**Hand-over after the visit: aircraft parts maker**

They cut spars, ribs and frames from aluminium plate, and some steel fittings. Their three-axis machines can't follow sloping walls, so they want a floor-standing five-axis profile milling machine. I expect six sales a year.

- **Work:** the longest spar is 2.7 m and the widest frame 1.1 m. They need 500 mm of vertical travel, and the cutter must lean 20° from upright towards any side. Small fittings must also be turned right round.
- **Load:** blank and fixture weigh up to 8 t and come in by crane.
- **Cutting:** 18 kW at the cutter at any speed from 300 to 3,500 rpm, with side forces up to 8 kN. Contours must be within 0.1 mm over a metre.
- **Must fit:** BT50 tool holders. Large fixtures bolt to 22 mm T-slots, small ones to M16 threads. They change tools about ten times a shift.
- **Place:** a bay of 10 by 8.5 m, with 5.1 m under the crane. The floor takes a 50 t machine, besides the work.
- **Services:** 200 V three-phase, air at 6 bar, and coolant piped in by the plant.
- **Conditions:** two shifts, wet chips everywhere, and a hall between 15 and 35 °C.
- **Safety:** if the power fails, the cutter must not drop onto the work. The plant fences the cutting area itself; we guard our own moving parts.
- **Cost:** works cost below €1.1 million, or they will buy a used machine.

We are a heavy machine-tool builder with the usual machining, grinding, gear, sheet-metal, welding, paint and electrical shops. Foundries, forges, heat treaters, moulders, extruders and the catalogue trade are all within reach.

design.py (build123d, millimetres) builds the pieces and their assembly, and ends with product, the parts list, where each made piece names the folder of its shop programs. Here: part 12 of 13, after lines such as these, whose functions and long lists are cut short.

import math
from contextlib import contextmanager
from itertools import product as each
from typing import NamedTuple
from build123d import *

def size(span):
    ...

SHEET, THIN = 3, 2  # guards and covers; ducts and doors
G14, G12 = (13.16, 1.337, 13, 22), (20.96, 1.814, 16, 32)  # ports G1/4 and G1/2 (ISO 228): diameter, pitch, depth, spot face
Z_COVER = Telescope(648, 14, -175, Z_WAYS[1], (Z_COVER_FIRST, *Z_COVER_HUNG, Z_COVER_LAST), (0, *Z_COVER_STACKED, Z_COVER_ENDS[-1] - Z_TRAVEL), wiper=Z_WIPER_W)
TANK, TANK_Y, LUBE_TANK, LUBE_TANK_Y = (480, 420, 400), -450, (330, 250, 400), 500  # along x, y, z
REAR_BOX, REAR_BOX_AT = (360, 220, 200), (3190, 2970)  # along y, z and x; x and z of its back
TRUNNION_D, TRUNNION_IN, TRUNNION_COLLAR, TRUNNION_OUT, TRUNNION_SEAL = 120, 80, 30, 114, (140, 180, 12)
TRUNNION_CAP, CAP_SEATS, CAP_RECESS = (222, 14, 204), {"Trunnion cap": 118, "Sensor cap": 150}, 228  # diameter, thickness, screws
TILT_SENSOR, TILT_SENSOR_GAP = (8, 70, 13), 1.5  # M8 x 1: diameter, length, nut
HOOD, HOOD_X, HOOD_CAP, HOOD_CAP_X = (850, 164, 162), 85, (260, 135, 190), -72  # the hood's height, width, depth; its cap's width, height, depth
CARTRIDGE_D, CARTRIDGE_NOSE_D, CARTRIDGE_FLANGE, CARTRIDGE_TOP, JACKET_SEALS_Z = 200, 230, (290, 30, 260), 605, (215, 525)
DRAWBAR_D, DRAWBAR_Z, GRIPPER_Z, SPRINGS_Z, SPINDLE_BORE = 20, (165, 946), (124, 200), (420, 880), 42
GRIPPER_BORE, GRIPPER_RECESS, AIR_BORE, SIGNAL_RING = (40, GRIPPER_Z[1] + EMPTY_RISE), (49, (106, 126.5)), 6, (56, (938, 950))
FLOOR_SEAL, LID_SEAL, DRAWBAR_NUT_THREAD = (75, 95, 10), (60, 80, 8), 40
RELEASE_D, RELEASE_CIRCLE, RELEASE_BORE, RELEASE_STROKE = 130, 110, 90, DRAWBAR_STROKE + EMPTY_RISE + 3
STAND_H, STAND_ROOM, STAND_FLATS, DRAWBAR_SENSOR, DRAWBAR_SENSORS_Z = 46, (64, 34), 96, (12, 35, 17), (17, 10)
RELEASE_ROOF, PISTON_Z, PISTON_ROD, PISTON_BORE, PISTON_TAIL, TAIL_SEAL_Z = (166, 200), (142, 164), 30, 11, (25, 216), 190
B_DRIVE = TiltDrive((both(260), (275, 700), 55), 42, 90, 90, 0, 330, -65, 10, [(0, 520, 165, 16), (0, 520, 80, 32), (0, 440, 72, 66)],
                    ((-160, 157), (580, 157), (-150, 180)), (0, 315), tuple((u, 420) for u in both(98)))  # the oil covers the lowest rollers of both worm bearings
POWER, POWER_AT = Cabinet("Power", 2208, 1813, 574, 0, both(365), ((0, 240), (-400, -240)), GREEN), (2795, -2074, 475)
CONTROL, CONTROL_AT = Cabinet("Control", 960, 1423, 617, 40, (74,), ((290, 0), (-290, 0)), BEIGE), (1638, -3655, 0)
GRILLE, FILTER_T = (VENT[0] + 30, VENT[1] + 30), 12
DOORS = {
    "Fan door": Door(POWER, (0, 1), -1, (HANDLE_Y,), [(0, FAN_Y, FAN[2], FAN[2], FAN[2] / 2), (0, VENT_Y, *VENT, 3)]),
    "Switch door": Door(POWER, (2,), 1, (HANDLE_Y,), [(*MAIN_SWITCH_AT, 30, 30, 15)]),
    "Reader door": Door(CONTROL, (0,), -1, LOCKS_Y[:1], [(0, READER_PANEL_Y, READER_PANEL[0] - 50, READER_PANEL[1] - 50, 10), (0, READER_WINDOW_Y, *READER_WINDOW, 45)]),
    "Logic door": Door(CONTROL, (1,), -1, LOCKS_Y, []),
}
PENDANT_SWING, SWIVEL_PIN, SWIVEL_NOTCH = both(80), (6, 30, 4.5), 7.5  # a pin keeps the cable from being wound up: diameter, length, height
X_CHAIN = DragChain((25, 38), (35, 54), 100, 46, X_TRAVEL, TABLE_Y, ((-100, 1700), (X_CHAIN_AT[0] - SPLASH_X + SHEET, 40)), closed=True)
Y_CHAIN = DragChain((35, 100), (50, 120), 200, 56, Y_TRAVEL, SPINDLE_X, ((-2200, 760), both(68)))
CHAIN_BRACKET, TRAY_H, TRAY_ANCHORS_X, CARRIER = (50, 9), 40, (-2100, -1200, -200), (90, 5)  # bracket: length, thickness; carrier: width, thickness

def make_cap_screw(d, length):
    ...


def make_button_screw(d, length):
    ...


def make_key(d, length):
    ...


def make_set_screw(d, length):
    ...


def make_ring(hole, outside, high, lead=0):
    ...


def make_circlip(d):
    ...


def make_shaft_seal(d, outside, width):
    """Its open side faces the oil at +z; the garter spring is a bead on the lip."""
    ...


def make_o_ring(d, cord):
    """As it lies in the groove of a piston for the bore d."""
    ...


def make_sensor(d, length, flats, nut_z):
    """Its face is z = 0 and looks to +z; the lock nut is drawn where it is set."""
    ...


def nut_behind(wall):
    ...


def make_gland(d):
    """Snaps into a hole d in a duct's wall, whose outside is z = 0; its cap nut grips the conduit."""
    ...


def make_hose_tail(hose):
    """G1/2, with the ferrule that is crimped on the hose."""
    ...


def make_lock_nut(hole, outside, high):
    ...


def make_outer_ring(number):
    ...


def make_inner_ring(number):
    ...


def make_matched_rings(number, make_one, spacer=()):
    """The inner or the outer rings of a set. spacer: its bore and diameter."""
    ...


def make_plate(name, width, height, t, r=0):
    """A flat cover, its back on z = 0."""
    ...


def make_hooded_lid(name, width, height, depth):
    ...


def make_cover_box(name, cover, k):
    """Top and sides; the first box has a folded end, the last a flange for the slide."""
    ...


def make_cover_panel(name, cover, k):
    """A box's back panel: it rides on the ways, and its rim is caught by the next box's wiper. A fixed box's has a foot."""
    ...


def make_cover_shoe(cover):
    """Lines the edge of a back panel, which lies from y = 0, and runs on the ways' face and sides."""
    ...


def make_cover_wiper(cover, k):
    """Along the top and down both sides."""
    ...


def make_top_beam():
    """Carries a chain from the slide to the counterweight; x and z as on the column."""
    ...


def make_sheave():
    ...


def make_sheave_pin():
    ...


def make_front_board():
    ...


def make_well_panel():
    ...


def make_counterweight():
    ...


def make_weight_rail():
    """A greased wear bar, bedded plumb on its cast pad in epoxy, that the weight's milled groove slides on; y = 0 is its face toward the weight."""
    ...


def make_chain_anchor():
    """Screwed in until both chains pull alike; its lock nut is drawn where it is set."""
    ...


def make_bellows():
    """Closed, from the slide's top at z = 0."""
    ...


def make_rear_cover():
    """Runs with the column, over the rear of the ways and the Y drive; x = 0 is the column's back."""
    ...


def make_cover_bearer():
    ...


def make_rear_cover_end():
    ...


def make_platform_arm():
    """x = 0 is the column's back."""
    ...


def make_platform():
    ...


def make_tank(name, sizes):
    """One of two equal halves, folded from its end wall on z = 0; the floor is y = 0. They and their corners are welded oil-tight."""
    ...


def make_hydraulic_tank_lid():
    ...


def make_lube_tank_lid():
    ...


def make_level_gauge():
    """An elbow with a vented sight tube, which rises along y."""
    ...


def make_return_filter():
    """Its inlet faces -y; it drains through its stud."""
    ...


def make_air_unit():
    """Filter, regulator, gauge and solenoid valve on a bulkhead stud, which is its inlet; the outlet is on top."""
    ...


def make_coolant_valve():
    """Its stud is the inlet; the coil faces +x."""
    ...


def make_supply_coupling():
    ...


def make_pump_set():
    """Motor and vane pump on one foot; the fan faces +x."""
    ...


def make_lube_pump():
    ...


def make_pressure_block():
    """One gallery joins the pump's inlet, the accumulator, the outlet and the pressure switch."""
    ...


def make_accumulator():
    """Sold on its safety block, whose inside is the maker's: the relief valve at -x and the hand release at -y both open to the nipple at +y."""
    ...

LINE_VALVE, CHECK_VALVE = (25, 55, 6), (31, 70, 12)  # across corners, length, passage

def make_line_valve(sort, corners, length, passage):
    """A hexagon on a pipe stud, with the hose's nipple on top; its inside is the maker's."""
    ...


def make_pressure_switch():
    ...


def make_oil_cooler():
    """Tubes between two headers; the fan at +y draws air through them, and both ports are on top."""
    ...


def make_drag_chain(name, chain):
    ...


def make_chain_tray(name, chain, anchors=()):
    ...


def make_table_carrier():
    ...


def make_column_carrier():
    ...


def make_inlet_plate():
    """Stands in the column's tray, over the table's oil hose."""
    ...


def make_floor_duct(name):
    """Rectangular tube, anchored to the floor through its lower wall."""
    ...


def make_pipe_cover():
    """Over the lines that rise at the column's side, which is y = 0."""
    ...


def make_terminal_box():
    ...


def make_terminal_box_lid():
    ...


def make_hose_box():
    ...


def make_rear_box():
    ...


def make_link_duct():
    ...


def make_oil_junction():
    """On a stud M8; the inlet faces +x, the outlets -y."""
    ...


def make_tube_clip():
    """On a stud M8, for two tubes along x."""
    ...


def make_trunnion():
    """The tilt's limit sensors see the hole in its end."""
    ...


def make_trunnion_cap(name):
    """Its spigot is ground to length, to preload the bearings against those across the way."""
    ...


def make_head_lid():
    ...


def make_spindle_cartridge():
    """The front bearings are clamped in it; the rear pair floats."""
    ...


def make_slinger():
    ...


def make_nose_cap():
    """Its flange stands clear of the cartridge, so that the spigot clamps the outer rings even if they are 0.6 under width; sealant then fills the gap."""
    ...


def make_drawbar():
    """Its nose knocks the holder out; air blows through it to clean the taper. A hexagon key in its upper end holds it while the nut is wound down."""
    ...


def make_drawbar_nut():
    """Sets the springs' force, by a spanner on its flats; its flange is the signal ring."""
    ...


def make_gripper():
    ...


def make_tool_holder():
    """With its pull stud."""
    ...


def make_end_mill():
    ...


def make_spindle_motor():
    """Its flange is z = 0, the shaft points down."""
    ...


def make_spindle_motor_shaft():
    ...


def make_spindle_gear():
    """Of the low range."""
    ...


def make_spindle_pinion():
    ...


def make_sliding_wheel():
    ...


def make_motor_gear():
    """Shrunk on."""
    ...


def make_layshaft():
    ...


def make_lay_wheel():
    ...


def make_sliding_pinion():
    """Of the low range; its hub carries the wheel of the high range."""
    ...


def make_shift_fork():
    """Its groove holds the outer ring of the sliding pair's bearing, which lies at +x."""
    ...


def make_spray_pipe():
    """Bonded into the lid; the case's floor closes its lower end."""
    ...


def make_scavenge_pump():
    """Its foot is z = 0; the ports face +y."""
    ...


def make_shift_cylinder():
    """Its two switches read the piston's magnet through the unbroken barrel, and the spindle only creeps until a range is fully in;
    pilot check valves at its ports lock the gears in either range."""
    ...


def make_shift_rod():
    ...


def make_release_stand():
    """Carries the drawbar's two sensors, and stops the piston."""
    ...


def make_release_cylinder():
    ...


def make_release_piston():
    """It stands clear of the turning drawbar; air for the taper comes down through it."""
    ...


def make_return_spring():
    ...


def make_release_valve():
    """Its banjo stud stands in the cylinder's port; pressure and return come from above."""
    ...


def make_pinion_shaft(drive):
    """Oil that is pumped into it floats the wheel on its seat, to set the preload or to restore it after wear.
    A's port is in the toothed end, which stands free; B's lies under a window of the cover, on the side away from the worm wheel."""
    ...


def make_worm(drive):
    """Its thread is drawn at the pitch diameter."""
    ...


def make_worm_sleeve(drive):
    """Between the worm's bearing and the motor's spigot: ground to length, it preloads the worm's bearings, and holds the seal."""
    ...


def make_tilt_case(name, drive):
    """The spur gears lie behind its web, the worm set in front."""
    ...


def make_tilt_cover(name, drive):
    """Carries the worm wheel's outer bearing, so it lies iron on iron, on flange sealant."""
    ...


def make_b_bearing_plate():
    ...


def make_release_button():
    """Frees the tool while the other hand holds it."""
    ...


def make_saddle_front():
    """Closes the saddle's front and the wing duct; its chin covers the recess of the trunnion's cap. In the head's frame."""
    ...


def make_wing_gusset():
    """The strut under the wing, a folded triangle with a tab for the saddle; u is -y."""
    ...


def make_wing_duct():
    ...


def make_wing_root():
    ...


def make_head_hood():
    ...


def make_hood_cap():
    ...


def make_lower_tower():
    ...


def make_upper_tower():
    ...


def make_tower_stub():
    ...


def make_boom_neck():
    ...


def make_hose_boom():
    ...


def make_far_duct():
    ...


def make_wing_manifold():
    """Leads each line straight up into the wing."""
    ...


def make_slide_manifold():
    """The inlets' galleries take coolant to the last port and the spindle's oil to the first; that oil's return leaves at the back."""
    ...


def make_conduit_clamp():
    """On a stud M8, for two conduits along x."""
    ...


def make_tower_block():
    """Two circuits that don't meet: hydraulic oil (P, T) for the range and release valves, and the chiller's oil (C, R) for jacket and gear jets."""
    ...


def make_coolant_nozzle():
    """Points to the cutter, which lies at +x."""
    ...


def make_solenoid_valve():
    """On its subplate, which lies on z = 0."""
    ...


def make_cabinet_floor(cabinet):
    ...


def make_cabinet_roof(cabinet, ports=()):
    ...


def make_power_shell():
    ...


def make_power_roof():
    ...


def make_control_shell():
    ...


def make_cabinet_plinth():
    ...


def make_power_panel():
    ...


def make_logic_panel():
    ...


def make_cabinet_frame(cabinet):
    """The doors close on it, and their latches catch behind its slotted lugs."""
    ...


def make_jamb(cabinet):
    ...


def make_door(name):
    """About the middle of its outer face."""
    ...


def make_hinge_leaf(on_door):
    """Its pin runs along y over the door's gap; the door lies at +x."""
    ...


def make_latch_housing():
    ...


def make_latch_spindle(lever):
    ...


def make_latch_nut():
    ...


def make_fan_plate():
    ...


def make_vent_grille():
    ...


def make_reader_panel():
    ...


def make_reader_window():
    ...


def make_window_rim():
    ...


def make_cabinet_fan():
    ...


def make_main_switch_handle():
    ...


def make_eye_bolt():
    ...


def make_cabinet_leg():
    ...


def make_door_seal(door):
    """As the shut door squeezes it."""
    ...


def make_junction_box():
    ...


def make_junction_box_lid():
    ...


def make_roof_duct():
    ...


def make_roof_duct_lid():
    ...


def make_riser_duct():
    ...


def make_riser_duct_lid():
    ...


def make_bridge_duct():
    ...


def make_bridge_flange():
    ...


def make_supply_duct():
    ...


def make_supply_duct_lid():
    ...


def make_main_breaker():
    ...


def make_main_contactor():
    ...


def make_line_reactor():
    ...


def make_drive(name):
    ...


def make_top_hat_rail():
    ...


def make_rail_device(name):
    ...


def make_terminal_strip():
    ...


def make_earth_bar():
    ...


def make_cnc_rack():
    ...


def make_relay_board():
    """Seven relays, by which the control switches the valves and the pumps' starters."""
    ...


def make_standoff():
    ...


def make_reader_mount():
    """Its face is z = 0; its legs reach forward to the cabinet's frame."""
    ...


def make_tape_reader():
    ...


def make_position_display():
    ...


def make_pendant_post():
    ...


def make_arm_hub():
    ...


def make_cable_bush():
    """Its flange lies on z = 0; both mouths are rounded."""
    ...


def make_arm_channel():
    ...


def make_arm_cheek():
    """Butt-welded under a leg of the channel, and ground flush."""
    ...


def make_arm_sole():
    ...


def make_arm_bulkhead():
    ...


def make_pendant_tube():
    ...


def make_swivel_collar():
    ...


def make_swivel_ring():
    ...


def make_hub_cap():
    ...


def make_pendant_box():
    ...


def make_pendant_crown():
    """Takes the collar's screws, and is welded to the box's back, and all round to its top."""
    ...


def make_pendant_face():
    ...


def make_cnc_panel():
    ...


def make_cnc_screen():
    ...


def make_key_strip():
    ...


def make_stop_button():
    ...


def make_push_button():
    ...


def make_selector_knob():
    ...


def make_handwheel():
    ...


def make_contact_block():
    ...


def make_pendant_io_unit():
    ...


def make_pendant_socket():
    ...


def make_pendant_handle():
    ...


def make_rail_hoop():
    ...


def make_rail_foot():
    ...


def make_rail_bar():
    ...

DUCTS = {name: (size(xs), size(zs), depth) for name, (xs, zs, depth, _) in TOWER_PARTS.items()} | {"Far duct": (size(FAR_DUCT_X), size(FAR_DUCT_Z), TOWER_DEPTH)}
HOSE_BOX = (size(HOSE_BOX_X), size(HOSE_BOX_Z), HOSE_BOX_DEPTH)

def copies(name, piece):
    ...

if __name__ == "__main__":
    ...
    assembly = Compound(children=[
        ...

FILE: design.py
        *copies("Bearing 7016 inner", make_inner_ring("7016")),  # Bearing 7016 inner
        *copies("Bearing 7016 outer", make_outer_ring("7016")),  # Bearing 7016 outer
        *copies("Lock nut M80", make_lock_nut(80, 105, 18)),  # Lock nut M80
        *copies("Spindle cartridge", make_spindle_cartridge()),  # Spindle cartridge
        *copies("O-ring 200x4", make_o_ring(CARTRIDGE_D, 4)),  # O-ring 200x4
        *copies("Slinger", make_slinger()),  # Slinger
        *copies("Nose cap", make_nose_cap()),  # Nose cap
        *copies("Drawbar", make_drawbar()),  # Drawbar
        *copies("Gripper", make_gripper()),  # Gripper
        *copies("Disc spring stack", make_ring(20.4, 40, size(SPRINGS_Z))),  # Disc spring stack
        *copies("Drawbar nut", make_drawbar_nut()),  # Drawbar nut
        *copies("Set screw M6x12", make_set_screw(6, 12)),  # Set screw M6x12
        *copies("Shaft seal 75", make_shaft_seal(*FLOOR_SEAL)),  # Shaft seal 75
        *copies("Key 20x12x140", make_key(70, 140)),  # Key 20x12x140
        *copies("Spindle pinion", make_spindle_pinion()),  # Spindle pinion
        *copies("Layshaft", make_layshaft()),  # Layshaft
        *copies("Bearing 6207 inner", make_inner_ring("6207")),  # Bearing 6207 inner
        *copies("Bearing 6207 outer", make_outer_ring("6207")),  # Bearing 6207 outer
        *copies("Sliding pinion", make_sliding_pinion()),  # Sliding pinion
        *copies("Bearing 61816 inner", make_inner_ring("61816")),  # Bearing 61816 inner
        *copies("Bearing 61816 outer", make_outer_ring("61816")),  # Bearing 61816 outer
        *copies("Key 12x8x32", make_key(80, 32)),  # Key 12x8x32
        *copies("Sliding wheel", make_sliding_wheel()),  # Sliding wheel
        *copies("Circlip 80", make_circlip(80)),  # Circlip 80
        *copies("Shift fork", make_shift_fork()),  # Shift fork
        *copies("Spindle gear", make_spindle_gear()),  # Spindle gear
        *copies("Lock nut M70", make_lock_nut(70, 92, 18)),  # Lock nut M70
        *copies("Circlip 50", make_circlip(50)),  # Circlip 50
        *copies("Lay wheel", make_lay_wheel()),  # Lay wheel
        *copies("Head lid", make_head_lid()),  # Head lid
        *copies("Spray pipe", make_spray_pipe()),  # Spray pipe
        *copies("Scavenge pump", make_scavenge_pump()),  # Scavenge pump
        *copies("Shift cylinder", make_shift_cylinder()),  # Shift cylinder
        *copies("Shift rod", make_shift_rod()),  # Shift rod
        *copies("Head sensor", make_sensor(*DRAWBAR_SENSOR, nut_behind(SIGNAL_RING[0] / 2 + 1 - STAND_FLATS / 2))),  # Head sensor
        *copies("Release stand", make_release_stand()),  # Release stand
        *copies("Return spring", make_return_spring()),  # Return spring
        *copies("Release piston", make_release_piston()),  # Release piston
        *copies("O-ring 90x4", make_o_ring(RELEASE_BORE, 4)),  # O-ring 90x4
        *copies("O-ring 25x2", make_o_ring(PISTON_TAIL[0], 2)),  # O-ring 25x2
        *copies("Release cylinder", make_release_cylinder()),  # Release cylinder
        *copies("Cap screw M10x220", make_cap_screw(10, 220)),  # Cap screw M10x220
        *copies("Release valve", make_release_valve()),  # Release valve
        *copies("Spindle motor", make_spindle_motor()),  # Spindle motor
        *copies("Spindle motor shaft", make_spindle_motor_shaft()),  # Spindle motor shaft
        *copies("Motor gear", make_motor_gear()),  # Motor gear
        *copies("Head hood", make_head_hood()),  # Head hood
        *copies("Hood cap", make_hood_cap()),  # Hood cap
        *copies("Hood cap lid", make_hooded_lid("Hood cap lid", *HOOD_CAP)),  # Hood cap lid
        *copies("Button screw M5x10", make_button_screw(5, 10)),  # Button screw M5x10
        *copies("Head hood lid", make_hooded_lid("Head hood lid", *HOOD)),  # Head hood lid
        *copies("Trunnion", make_trunnion()),  # Trunnion
        *copies("Shaft seal 140", make_shaft_seal(*TRUNNION_SEAL)),  # Shaft seal 140
        *copies("Bearing 7024 inner", make_matched_rings("7024", make_inner_ring)),  # Bearing 7024 inner
        *copies("Bearing 7024 outer", make_matched_rings("7024", make_outer_ring)),  # Bearing 7024 outer
        *copies("Lock nut M120", make_lock_nut(120, 155, 24)),  # Lock nut M120
        *copies("Trunnion cap", make_trunnion_cap("Trunnion cap")),  # Trunnion cap
        *copies("Sensor cap", make_trunnion_cap("Sensor cap")),  # Sensor cap
        *copies("Tilt sensor", make_sensor(*TILT_SENSOR, nut_behind(TRUNNION_OUT + TILT_SENSOR_GAP - CAP_SEATS["Sensor cap"] - TRUNNION_CAP[1]))),  # Tilt sensor
        *copies("B bearing plate", make_b_bearing_plate()),  # B bearing plate
        *copies("B pinion shaft", make_pinion_shaft(B_DRIVE)),  # B pinion shaft
        *copies("B gear case", make_tilt_case("B gear case", B_DRIVE)),  # B gear case
        *copies("B worm", make_worm(B_DRIVE)),  # B worm
        *copies("B worm sleeve", make_worm_sleeve(B_DRIVE)),  # B worm sleeve
        *copies("B case cover", make_tilt_cover("B case cover", B_DRIVE)),  # B case cover
        *copies("Wing duct", make_wing_duct()),  # Wing duct
        *copies("Wing root", make_wing_root()),  # Wing root
        *copies("Wing gusset", make_wing_gusset()),  # Wing gusset
        *copies("Wing manifold", make_wing_manifold()),  # Wing manifold
        *copies("Saddle front", make_saddle_front()),  # Saddle front
        *copies("Release button", make_release_button()),  # Release button
        *copies("Slide manifold", make_slide_manifold()),  # Slide manifold
        *copies("Conduit clamp", make_conduit_clamp()),  # Conduit clamp
        *copies("Solenoid valve", make_solenoid_valve()),  # Solenoid valve
        *copies("Lower tower", make_lower_tower()),  # Lower tower
        *copies("Upper tower", make_upper_tower()),  # Upper tower
        *copies("Tower stub", make_tower_stub()),  # Tower stub
        *copies("Boom neck", make_boom_neck()),  # Boom neck
        *copies("Hose boom", make_hose_boom()),  # Hose boom
        *copies("Tower block", make_tower_block()),  # Tower block
        *copies("Flow regulator", make_line_valve(G14, *LINE_VALVE)),  # Flow regulator
        *copies("Reducing valve", make_line_valve(G14, *LINE_VALVE)),  # Reducing valve
        *copies("Lower tower lid", make_plate("Lower tower lid", *DUCTS["Lower tower"][:2], THIN)),  # Lower tower lid
        *copies("Upper tower lid", make_plate("Upper tower lid", *DUCTS["Upper tower"][:2], THIN)),  # Upper tower lid
        *copies("Tower stub lid", make_plate("Tower stub lid", *DUCTS["Tower stub"][:2], THIN)),  # Tower stub lid
        *copies("Hose boom lid", make_hooded_lid("Hose boom lid", *DUCTS["Hose boom"])),  # Hose boom lid
        *copies("Far duct", make_far_duct()),  # Far duct
        *copies("Far duct lid", make_plate("Far duct lid", *DUCTS["Far duct"][:2], THIN)),  # Far duct lid
        *copies("Coolant nozzle", make_coolant_nozzle()),  # Coolant nozzle
        *copies("Tool holder", make_tool_holder()),  # Tool holder
        *copies("End mill", make_end_mill()),  # End mill
        *copies("Z cover box 1", make_cover_box("Z cover box 1", Z_COVER, 0)),  # Z cover box 1
        *copies("Z cover panel 1", make_cover_panel("Z cover panel 1", Z_COVER, 0)),  # Z cover panel 1
        *copies("Z cover box 2", make_cover_box("Z cover box 2", Z_COVER, 1)),  # Z cover box 2
        *copies("Z cover panel 2", make_cover_panel("Z cover panel 2", Z_COVER, 1)),  # Z cover panel 2
        *copies("Z cover shoe", make_cover_shoe(Z_COVER)),  # Z cover shoe
        *copies("Z cover wiper 2", make_cover_wiper(Z_COVER, 1)),  # Z cover wiper 2
        *copies("Z cover box 3", make_cover_box("Z cover box 3", Z_COVER, 2)),  # Z cover box 3
        *copies("Z cover panel 3", make_cover_panel("Z cover panel 3", Z_COVER, 2)),  # Z cover panel 3
        *copies("Z cover wiper 3", make_cover_wiper(Z_COVER, 2)),  # Z cover wiper 3
        *copies("Z cover box 4", make_cover_box("Z cover box 4", Z_COVER, 3)),  # Z cover box 4
        *copies("Z cover wiper 4", make_cover_wiper(Z_COVER, 3)),  # Z cover wiper 4
        *copies("Bellows", make_bellows()),  # Bellows
        *copies("Counterweight", make_counterweight()),  # Counterweight
        *copies("Weight rail", make_weight_rail()),  # Weight rail
        *copies("Chain anchor", make_chain_anchor()),  # Chain anchor
        *copies("Top beam", make_top_beam()),  # Top beam
        *copies("Sheave", make_sheave()),  # Sheave
        *copies("Bearing 6210 inner", make_inner_ring("6210")),  # Bearing 6210 inner
        *copies("Bearing 6210 outer", make_outer_ring("6210")),  # Bearing 6210 outer
        *copies("Sheave pin", make_sheave_pin()),  # Sheave pin
        *copies("Front board", make_front_board()),  # Front board
        *copies("Well panel", make_well_panel()),  # Well panel
        *copies("Rear cover", make_rear_cover()),  # Rear cover
        *copies("Rear cover end", make_rear_cover_end()),  # Rear cover end
        *copies("Cover bearer", make_cover_bearer()),  # Cover bearer
        *copies("Platform arm", make_platform_arm()),  # Platform arm
        *copies("Platform", make_platform()),  # Platform
        *copies("Column carrier", make_column_carrier()),  # Column carrier
        *copies("Hydraulic tank", make_tank("Hydraulic tank", TANK)),  # Hydraulic tank
        *copies("Level gauge", make_level_gauge()),  # Level gauge
        *copies("Hydraulic tank lid", make_hydraulic_tank_lid()),  # Hydraulic tank lid
        *copies("Lube tank", make_tank("Lube tank", LUBE_TANK)),  # Lube tank
        *copies("Lube tank lid", make_lube_tank_lid()),  # Lube tank lid
        *copies("Hydraulic pump set", make_pump_set()),  # Hydraulic pump set
        *copies("Pressure block", make_pressure_block()),  # Pressure block
        *copies("Accumulator", make_accumulator()),  # Accumulator
        *copies("Check valve", make_line_valve(G12, *CHECK_VALVE)),  # Check valve
        *copies("Pressure switch", make_pressure_switch()),  # Pressure switch
        *copies("Oil cooler", make_oil_cooler()),  # Oil cooler
        *copies("Return filter", make_return_filter()),  # Return filter
        *copies("Lube pump", make_lube_pump()),  # Lube pump
        *copies("Air unit", make_air_unit()),  # Air unit
        *copies("Coolant valve", make_coolant_valve()),  # Coolant valve
        *copies("Terminal box", make_terminal_box()),  # Terminal box
        *copies("Terminal box lid", make_terminal_box_lid()),  # Terminal box lid
        *copies("Hose box", make_hose_box()),  # Hose box
        *copies("Link duct", make_link_duct()),  # Link duct
        *copies("Rear box", make_rear_box()),  # Rear box
        *copies("Hose box lid", make_hooded_lid("Hose box lid", *HOSE_BOX)),  # Hose box lid
        *copies("Rear box lid", make_hooded_lid("Rear box lid", *REAR_BOX)),  # Rear box lid
        *copies("Pipe cover", make_pipe_cover()),  # Pipe cover
        *copies("Oil junction", make_oil_junction()),  # Oil junction
        *copies("Tube clip", make_tube_clip()),  # Tube clip
        *copies("X drag chain", make_drag_chain("X drag chain", X_CHAIN)),  # X drag chain
        *copies("Table carrier", make_table_carrier()),  # Table carrier
        *copies("Y chain tray", make_chain_tray("Y chain tray", Y_CHAIN, TRAY_ANCHORS_X)),  # Y chain tray
        *copies("Inlet plate", make_inlet_plate()),  # Inlet plate
        *copies("Supply coupling", make_supply_coupling()),  # Supply coupling
        *copies("Y drag chain", make_drag_chain("Y drag chain", Y_CHAIN)),  # Y drag chain
        *copies("X floor duct", make_floor_duct("X floor duct")),  # X floor duct
        *copies("Y floor duct", make_floor_duct("Y floor duct")),  # Y floor duct
        *copies("Cabinet leg", make_cabinet_leg()),  # Cabinet leg
        *copies("Cabinet plinth", make_cabinet_plinth()),  # Cabinet plinth
        *copies("Power shell", make_power_shell()),  # Power shell
        *copies("Power floor", make_cabinet_floor(POWER)),  # Power floor
        *copies("Power roof", make_power_roof()),  # Power roof
        *copies("Eye bolt", make_eye_bolt()),  # Eye bolt
        *copies("Control shell", make_control_shell()),  # Control shell
        *copies("Control floor", make_cabinet_floor(CONTROL)),  # Control floor
        *copies("Control roof", make_cabinet_roof(CONTROL)),  # Control roof
        *copies("Power panel", make_power_panel()),  # Power panel
        *copies("Top-hat rail", make_top_hat_rail()),  # Top-hat rail
        *copies("Earth bar", make_earth_bar()),  # Earth bar
        *copies("Logic panel", make_logic_panel()),  # Logic panel
        *copies("Power frame", make_cabinet_frame(POWER)),  # Power frame
        *copies("Power jamb", make_jamb(POWER)),  # Power jamb
        *copies("Control frame", make_cabinet_frame(CONTROL)),  # Control frame
        *copies("Control jamb", make_jamb(CONTROL)),  # Control jamb
        *copies("Reader mount", make_reader_mount()),  # Reader mount
        *copies("Junction box", make_junction_box()),  # Junction box
        *copies("Junction box lid", make_junction_box_lid()),  # Junction box lid
        *copies("Roof duct", make_roof_duct()),  # Roof duct
        *copies("Riser duct", make_riser_duct()),  # Riser duct
        *copies("Riser duct lid", make_riser_duct_lid()),  # Riser duct lid
        *copies("Supply duct", make_supply_duct()),  # Supply duct
        *copies("Supply duct lid", make_supply_duct_lid()),  # Supply duct lid
        *copies("Bridge duct", make_bridge_duct()),  # Bridge duct
        *copies("Bridge flange", make_bridge_flange()),  # Bridge flange
        *copies("Pendant post", make_pendant_post()),  # Pendant post
        *copies("Main breaker", make_main_breaker()),  # Main breaker
        *copies("Main contactor", make_main_contactor()),  # Main contactor
        *copies("Line reactor", make_line_reactor()),  # Line reactor
        *copies("Supply module", make_drive("Supply module")),  # Supply module
        *copies("Spindle drive", make_drive("Spindle drive")),  # Spindle drive
        *copies("Axis drive", make_drive("Axis drive")),  # Axis drive
        *copies("Pump starter", make_rail_device("Pump starter")),  # Pump starter
        *copies("Circuit breaker", make_rail_device("Circuit breaker")),  # Circuit breaker
        *copies("Control supply", make_rail_device("Control supply")),  # Control supply
        *copies("Safety relay", make_rail_device("Safety relay")),  # Safety relay
        *copies("Terminal strip", make_terminal_strip()),  # Terminal strip
        *copies("CNC rack", make_cnc_rack()),  # CNC rack
        *copies("Standoff", make_standoff()),  # Standoff
        *copies("Relay board", make_relay_board()),  # Relay board
        *copies("Tape reader", make_tape_reader()),  # Tape reader
        *copies("Position display", make_position_display()),  # Position display
        *copies("Fan door", make_door("Fan door")),  # Fan door
        *copies("Latch nut", make_latch_nut()),  # Latch nut
        *copies("Cabinet fan", make_cabinet_fan()),  # Cabinet fan
        *copies("Fan plate", make_fan_plate()),  # Fan plate
        *copies("Vent grille", make_vent_grille()),  # Vent grille
        *copies("Filter mat", make_plate("Filter mat", *GRILLE, FILTER_T)),  # Filter mat
        *copies("Hinge frame leaf", make_hinge_leaf(False)),  # Hinge frame leaf
        *copies("Hinge door leaf", make_hinge_leaf(True)),  # Hinge door leaf
        *copies("Power door seal", make_door_seal(DOORS["Fan door"])),  # Power door seal
        *copies("Latch housing", make_latch_housing()),  # Latch housing
        *copies("Latch lever", make_latch_spindle(True)),  # Latch lever
        *copies("Switch door", make_door("Switch door")),  # Switch door
        *copies("Main switch handle", make_main_switch_handle()),  # Main switch handle
        *copies("Reader door", make_door("Reader door")),  # Reader door
        *copies("Reader window", make_reader_window()),  # Reader window
        *copies("Window rim", make_window_rim()),  # Window rim
        *copies("Reader door seal", make_door_seal(DOORS["Reader door"])),  # Reader door seal
        *copies("Reader panel", make_reader_panel()),  # Reader panel
        *copies("Latch plug", make_latch_spindle(False)),  # Latch plug
        *copies("Logic door", make_door("Logic door")),  # Logic door
        *copies("Logic door seal", make_door_seal(DOORS["Logic door"])),  # Logic door seal
        *copies("Roof duct lid", make_roof_duct_lid()),  # Roof duct lid
        *copies("Arm hub", make_arm_hub()),  # Arm hub
        *copies("Arm channel", make_arm_channel()),  # Arm channel
        *copies("Arm bulkhead", make_arm_bulkhead()),  # Arm bulkhead
        *copies("Pendant tube", make_pendant_tube()),  # Pendant tube
        *copies("Arm cheek", make_arm_cheek()),  # Arm cheek
        *copies("Arm sole", make_arm_sole()),  # Arm sole
        *copies("Swivel collar", make_swivel_collar()),  # Swivel collar
        *copies("Swivel ring", make_swivel_ring()),  # Swivel ring
        *copies("Swivel pin", make_ring(0, *SWIVEL_PIN[:2])),  # Swivel pin
        *copies("Hub cap", make_hub_cap()),  # Hub cap
        *copies("Pendant box", make_pendant_box()),  # Pendant box
        *copies("Cable bush", make_cable_bush()),  # Cable bush
        *copies("Pendant crown", make_pendant_crown()),  # Pendant crown
        *copies("Pendant handle", make_pendant_handle()),  # Pendant handle
        *copies("Pendant IO unit", make_pendant_io_unit()),  # Pendant IO unit
        *copies("Pendant socket", make_pendant_socket()),  # Pendant socket
        *copies("Pendant face", make_pendant_face()),  # Pendant face
        *copies("CNC panel", make_cnc_panel()),  # CNC panel
        *copies("CNC screen", make_cnc_screen()),  # CNC screen
        *copies("Key strip", make_key_strip()),  # Key strip
        *copies("Push button", make_push_button()),  # Push button
        *copies("Selector knob", make_selector_knob()),  # Selector knob
        *copies("Handwheel", make_handwheel()),  # Handwheel
        *copies("Stop button", make_stop_button()),  # Stop button
        *copies("Contact block", make_contact_block()),  # Contact block
        *copies("Rail hoop", make_rail_hoop()),  # Rail hoop
        *copies("Rail bar", make_rail_bar()),  # Rail bar
        *copies("Rail foot", make_rail_foot()),  # Rail foot
        *copies("Gland 50", make_gland(50)),  # Gland 50
        *copies("Gland 34", make_gland(34)),  # Gland 34
        *copies("Gland 25", make_gland(25)),  # Gland 25
        *copies("Hose tail", make_hose_tail(26)),  # Hose tail
        *copies("Small hose tail", make_hose_tail(20)),  # Small hose tail
    ])
    product = {
        "name": "Five-axis profiler mill",
        "yearly": 6,
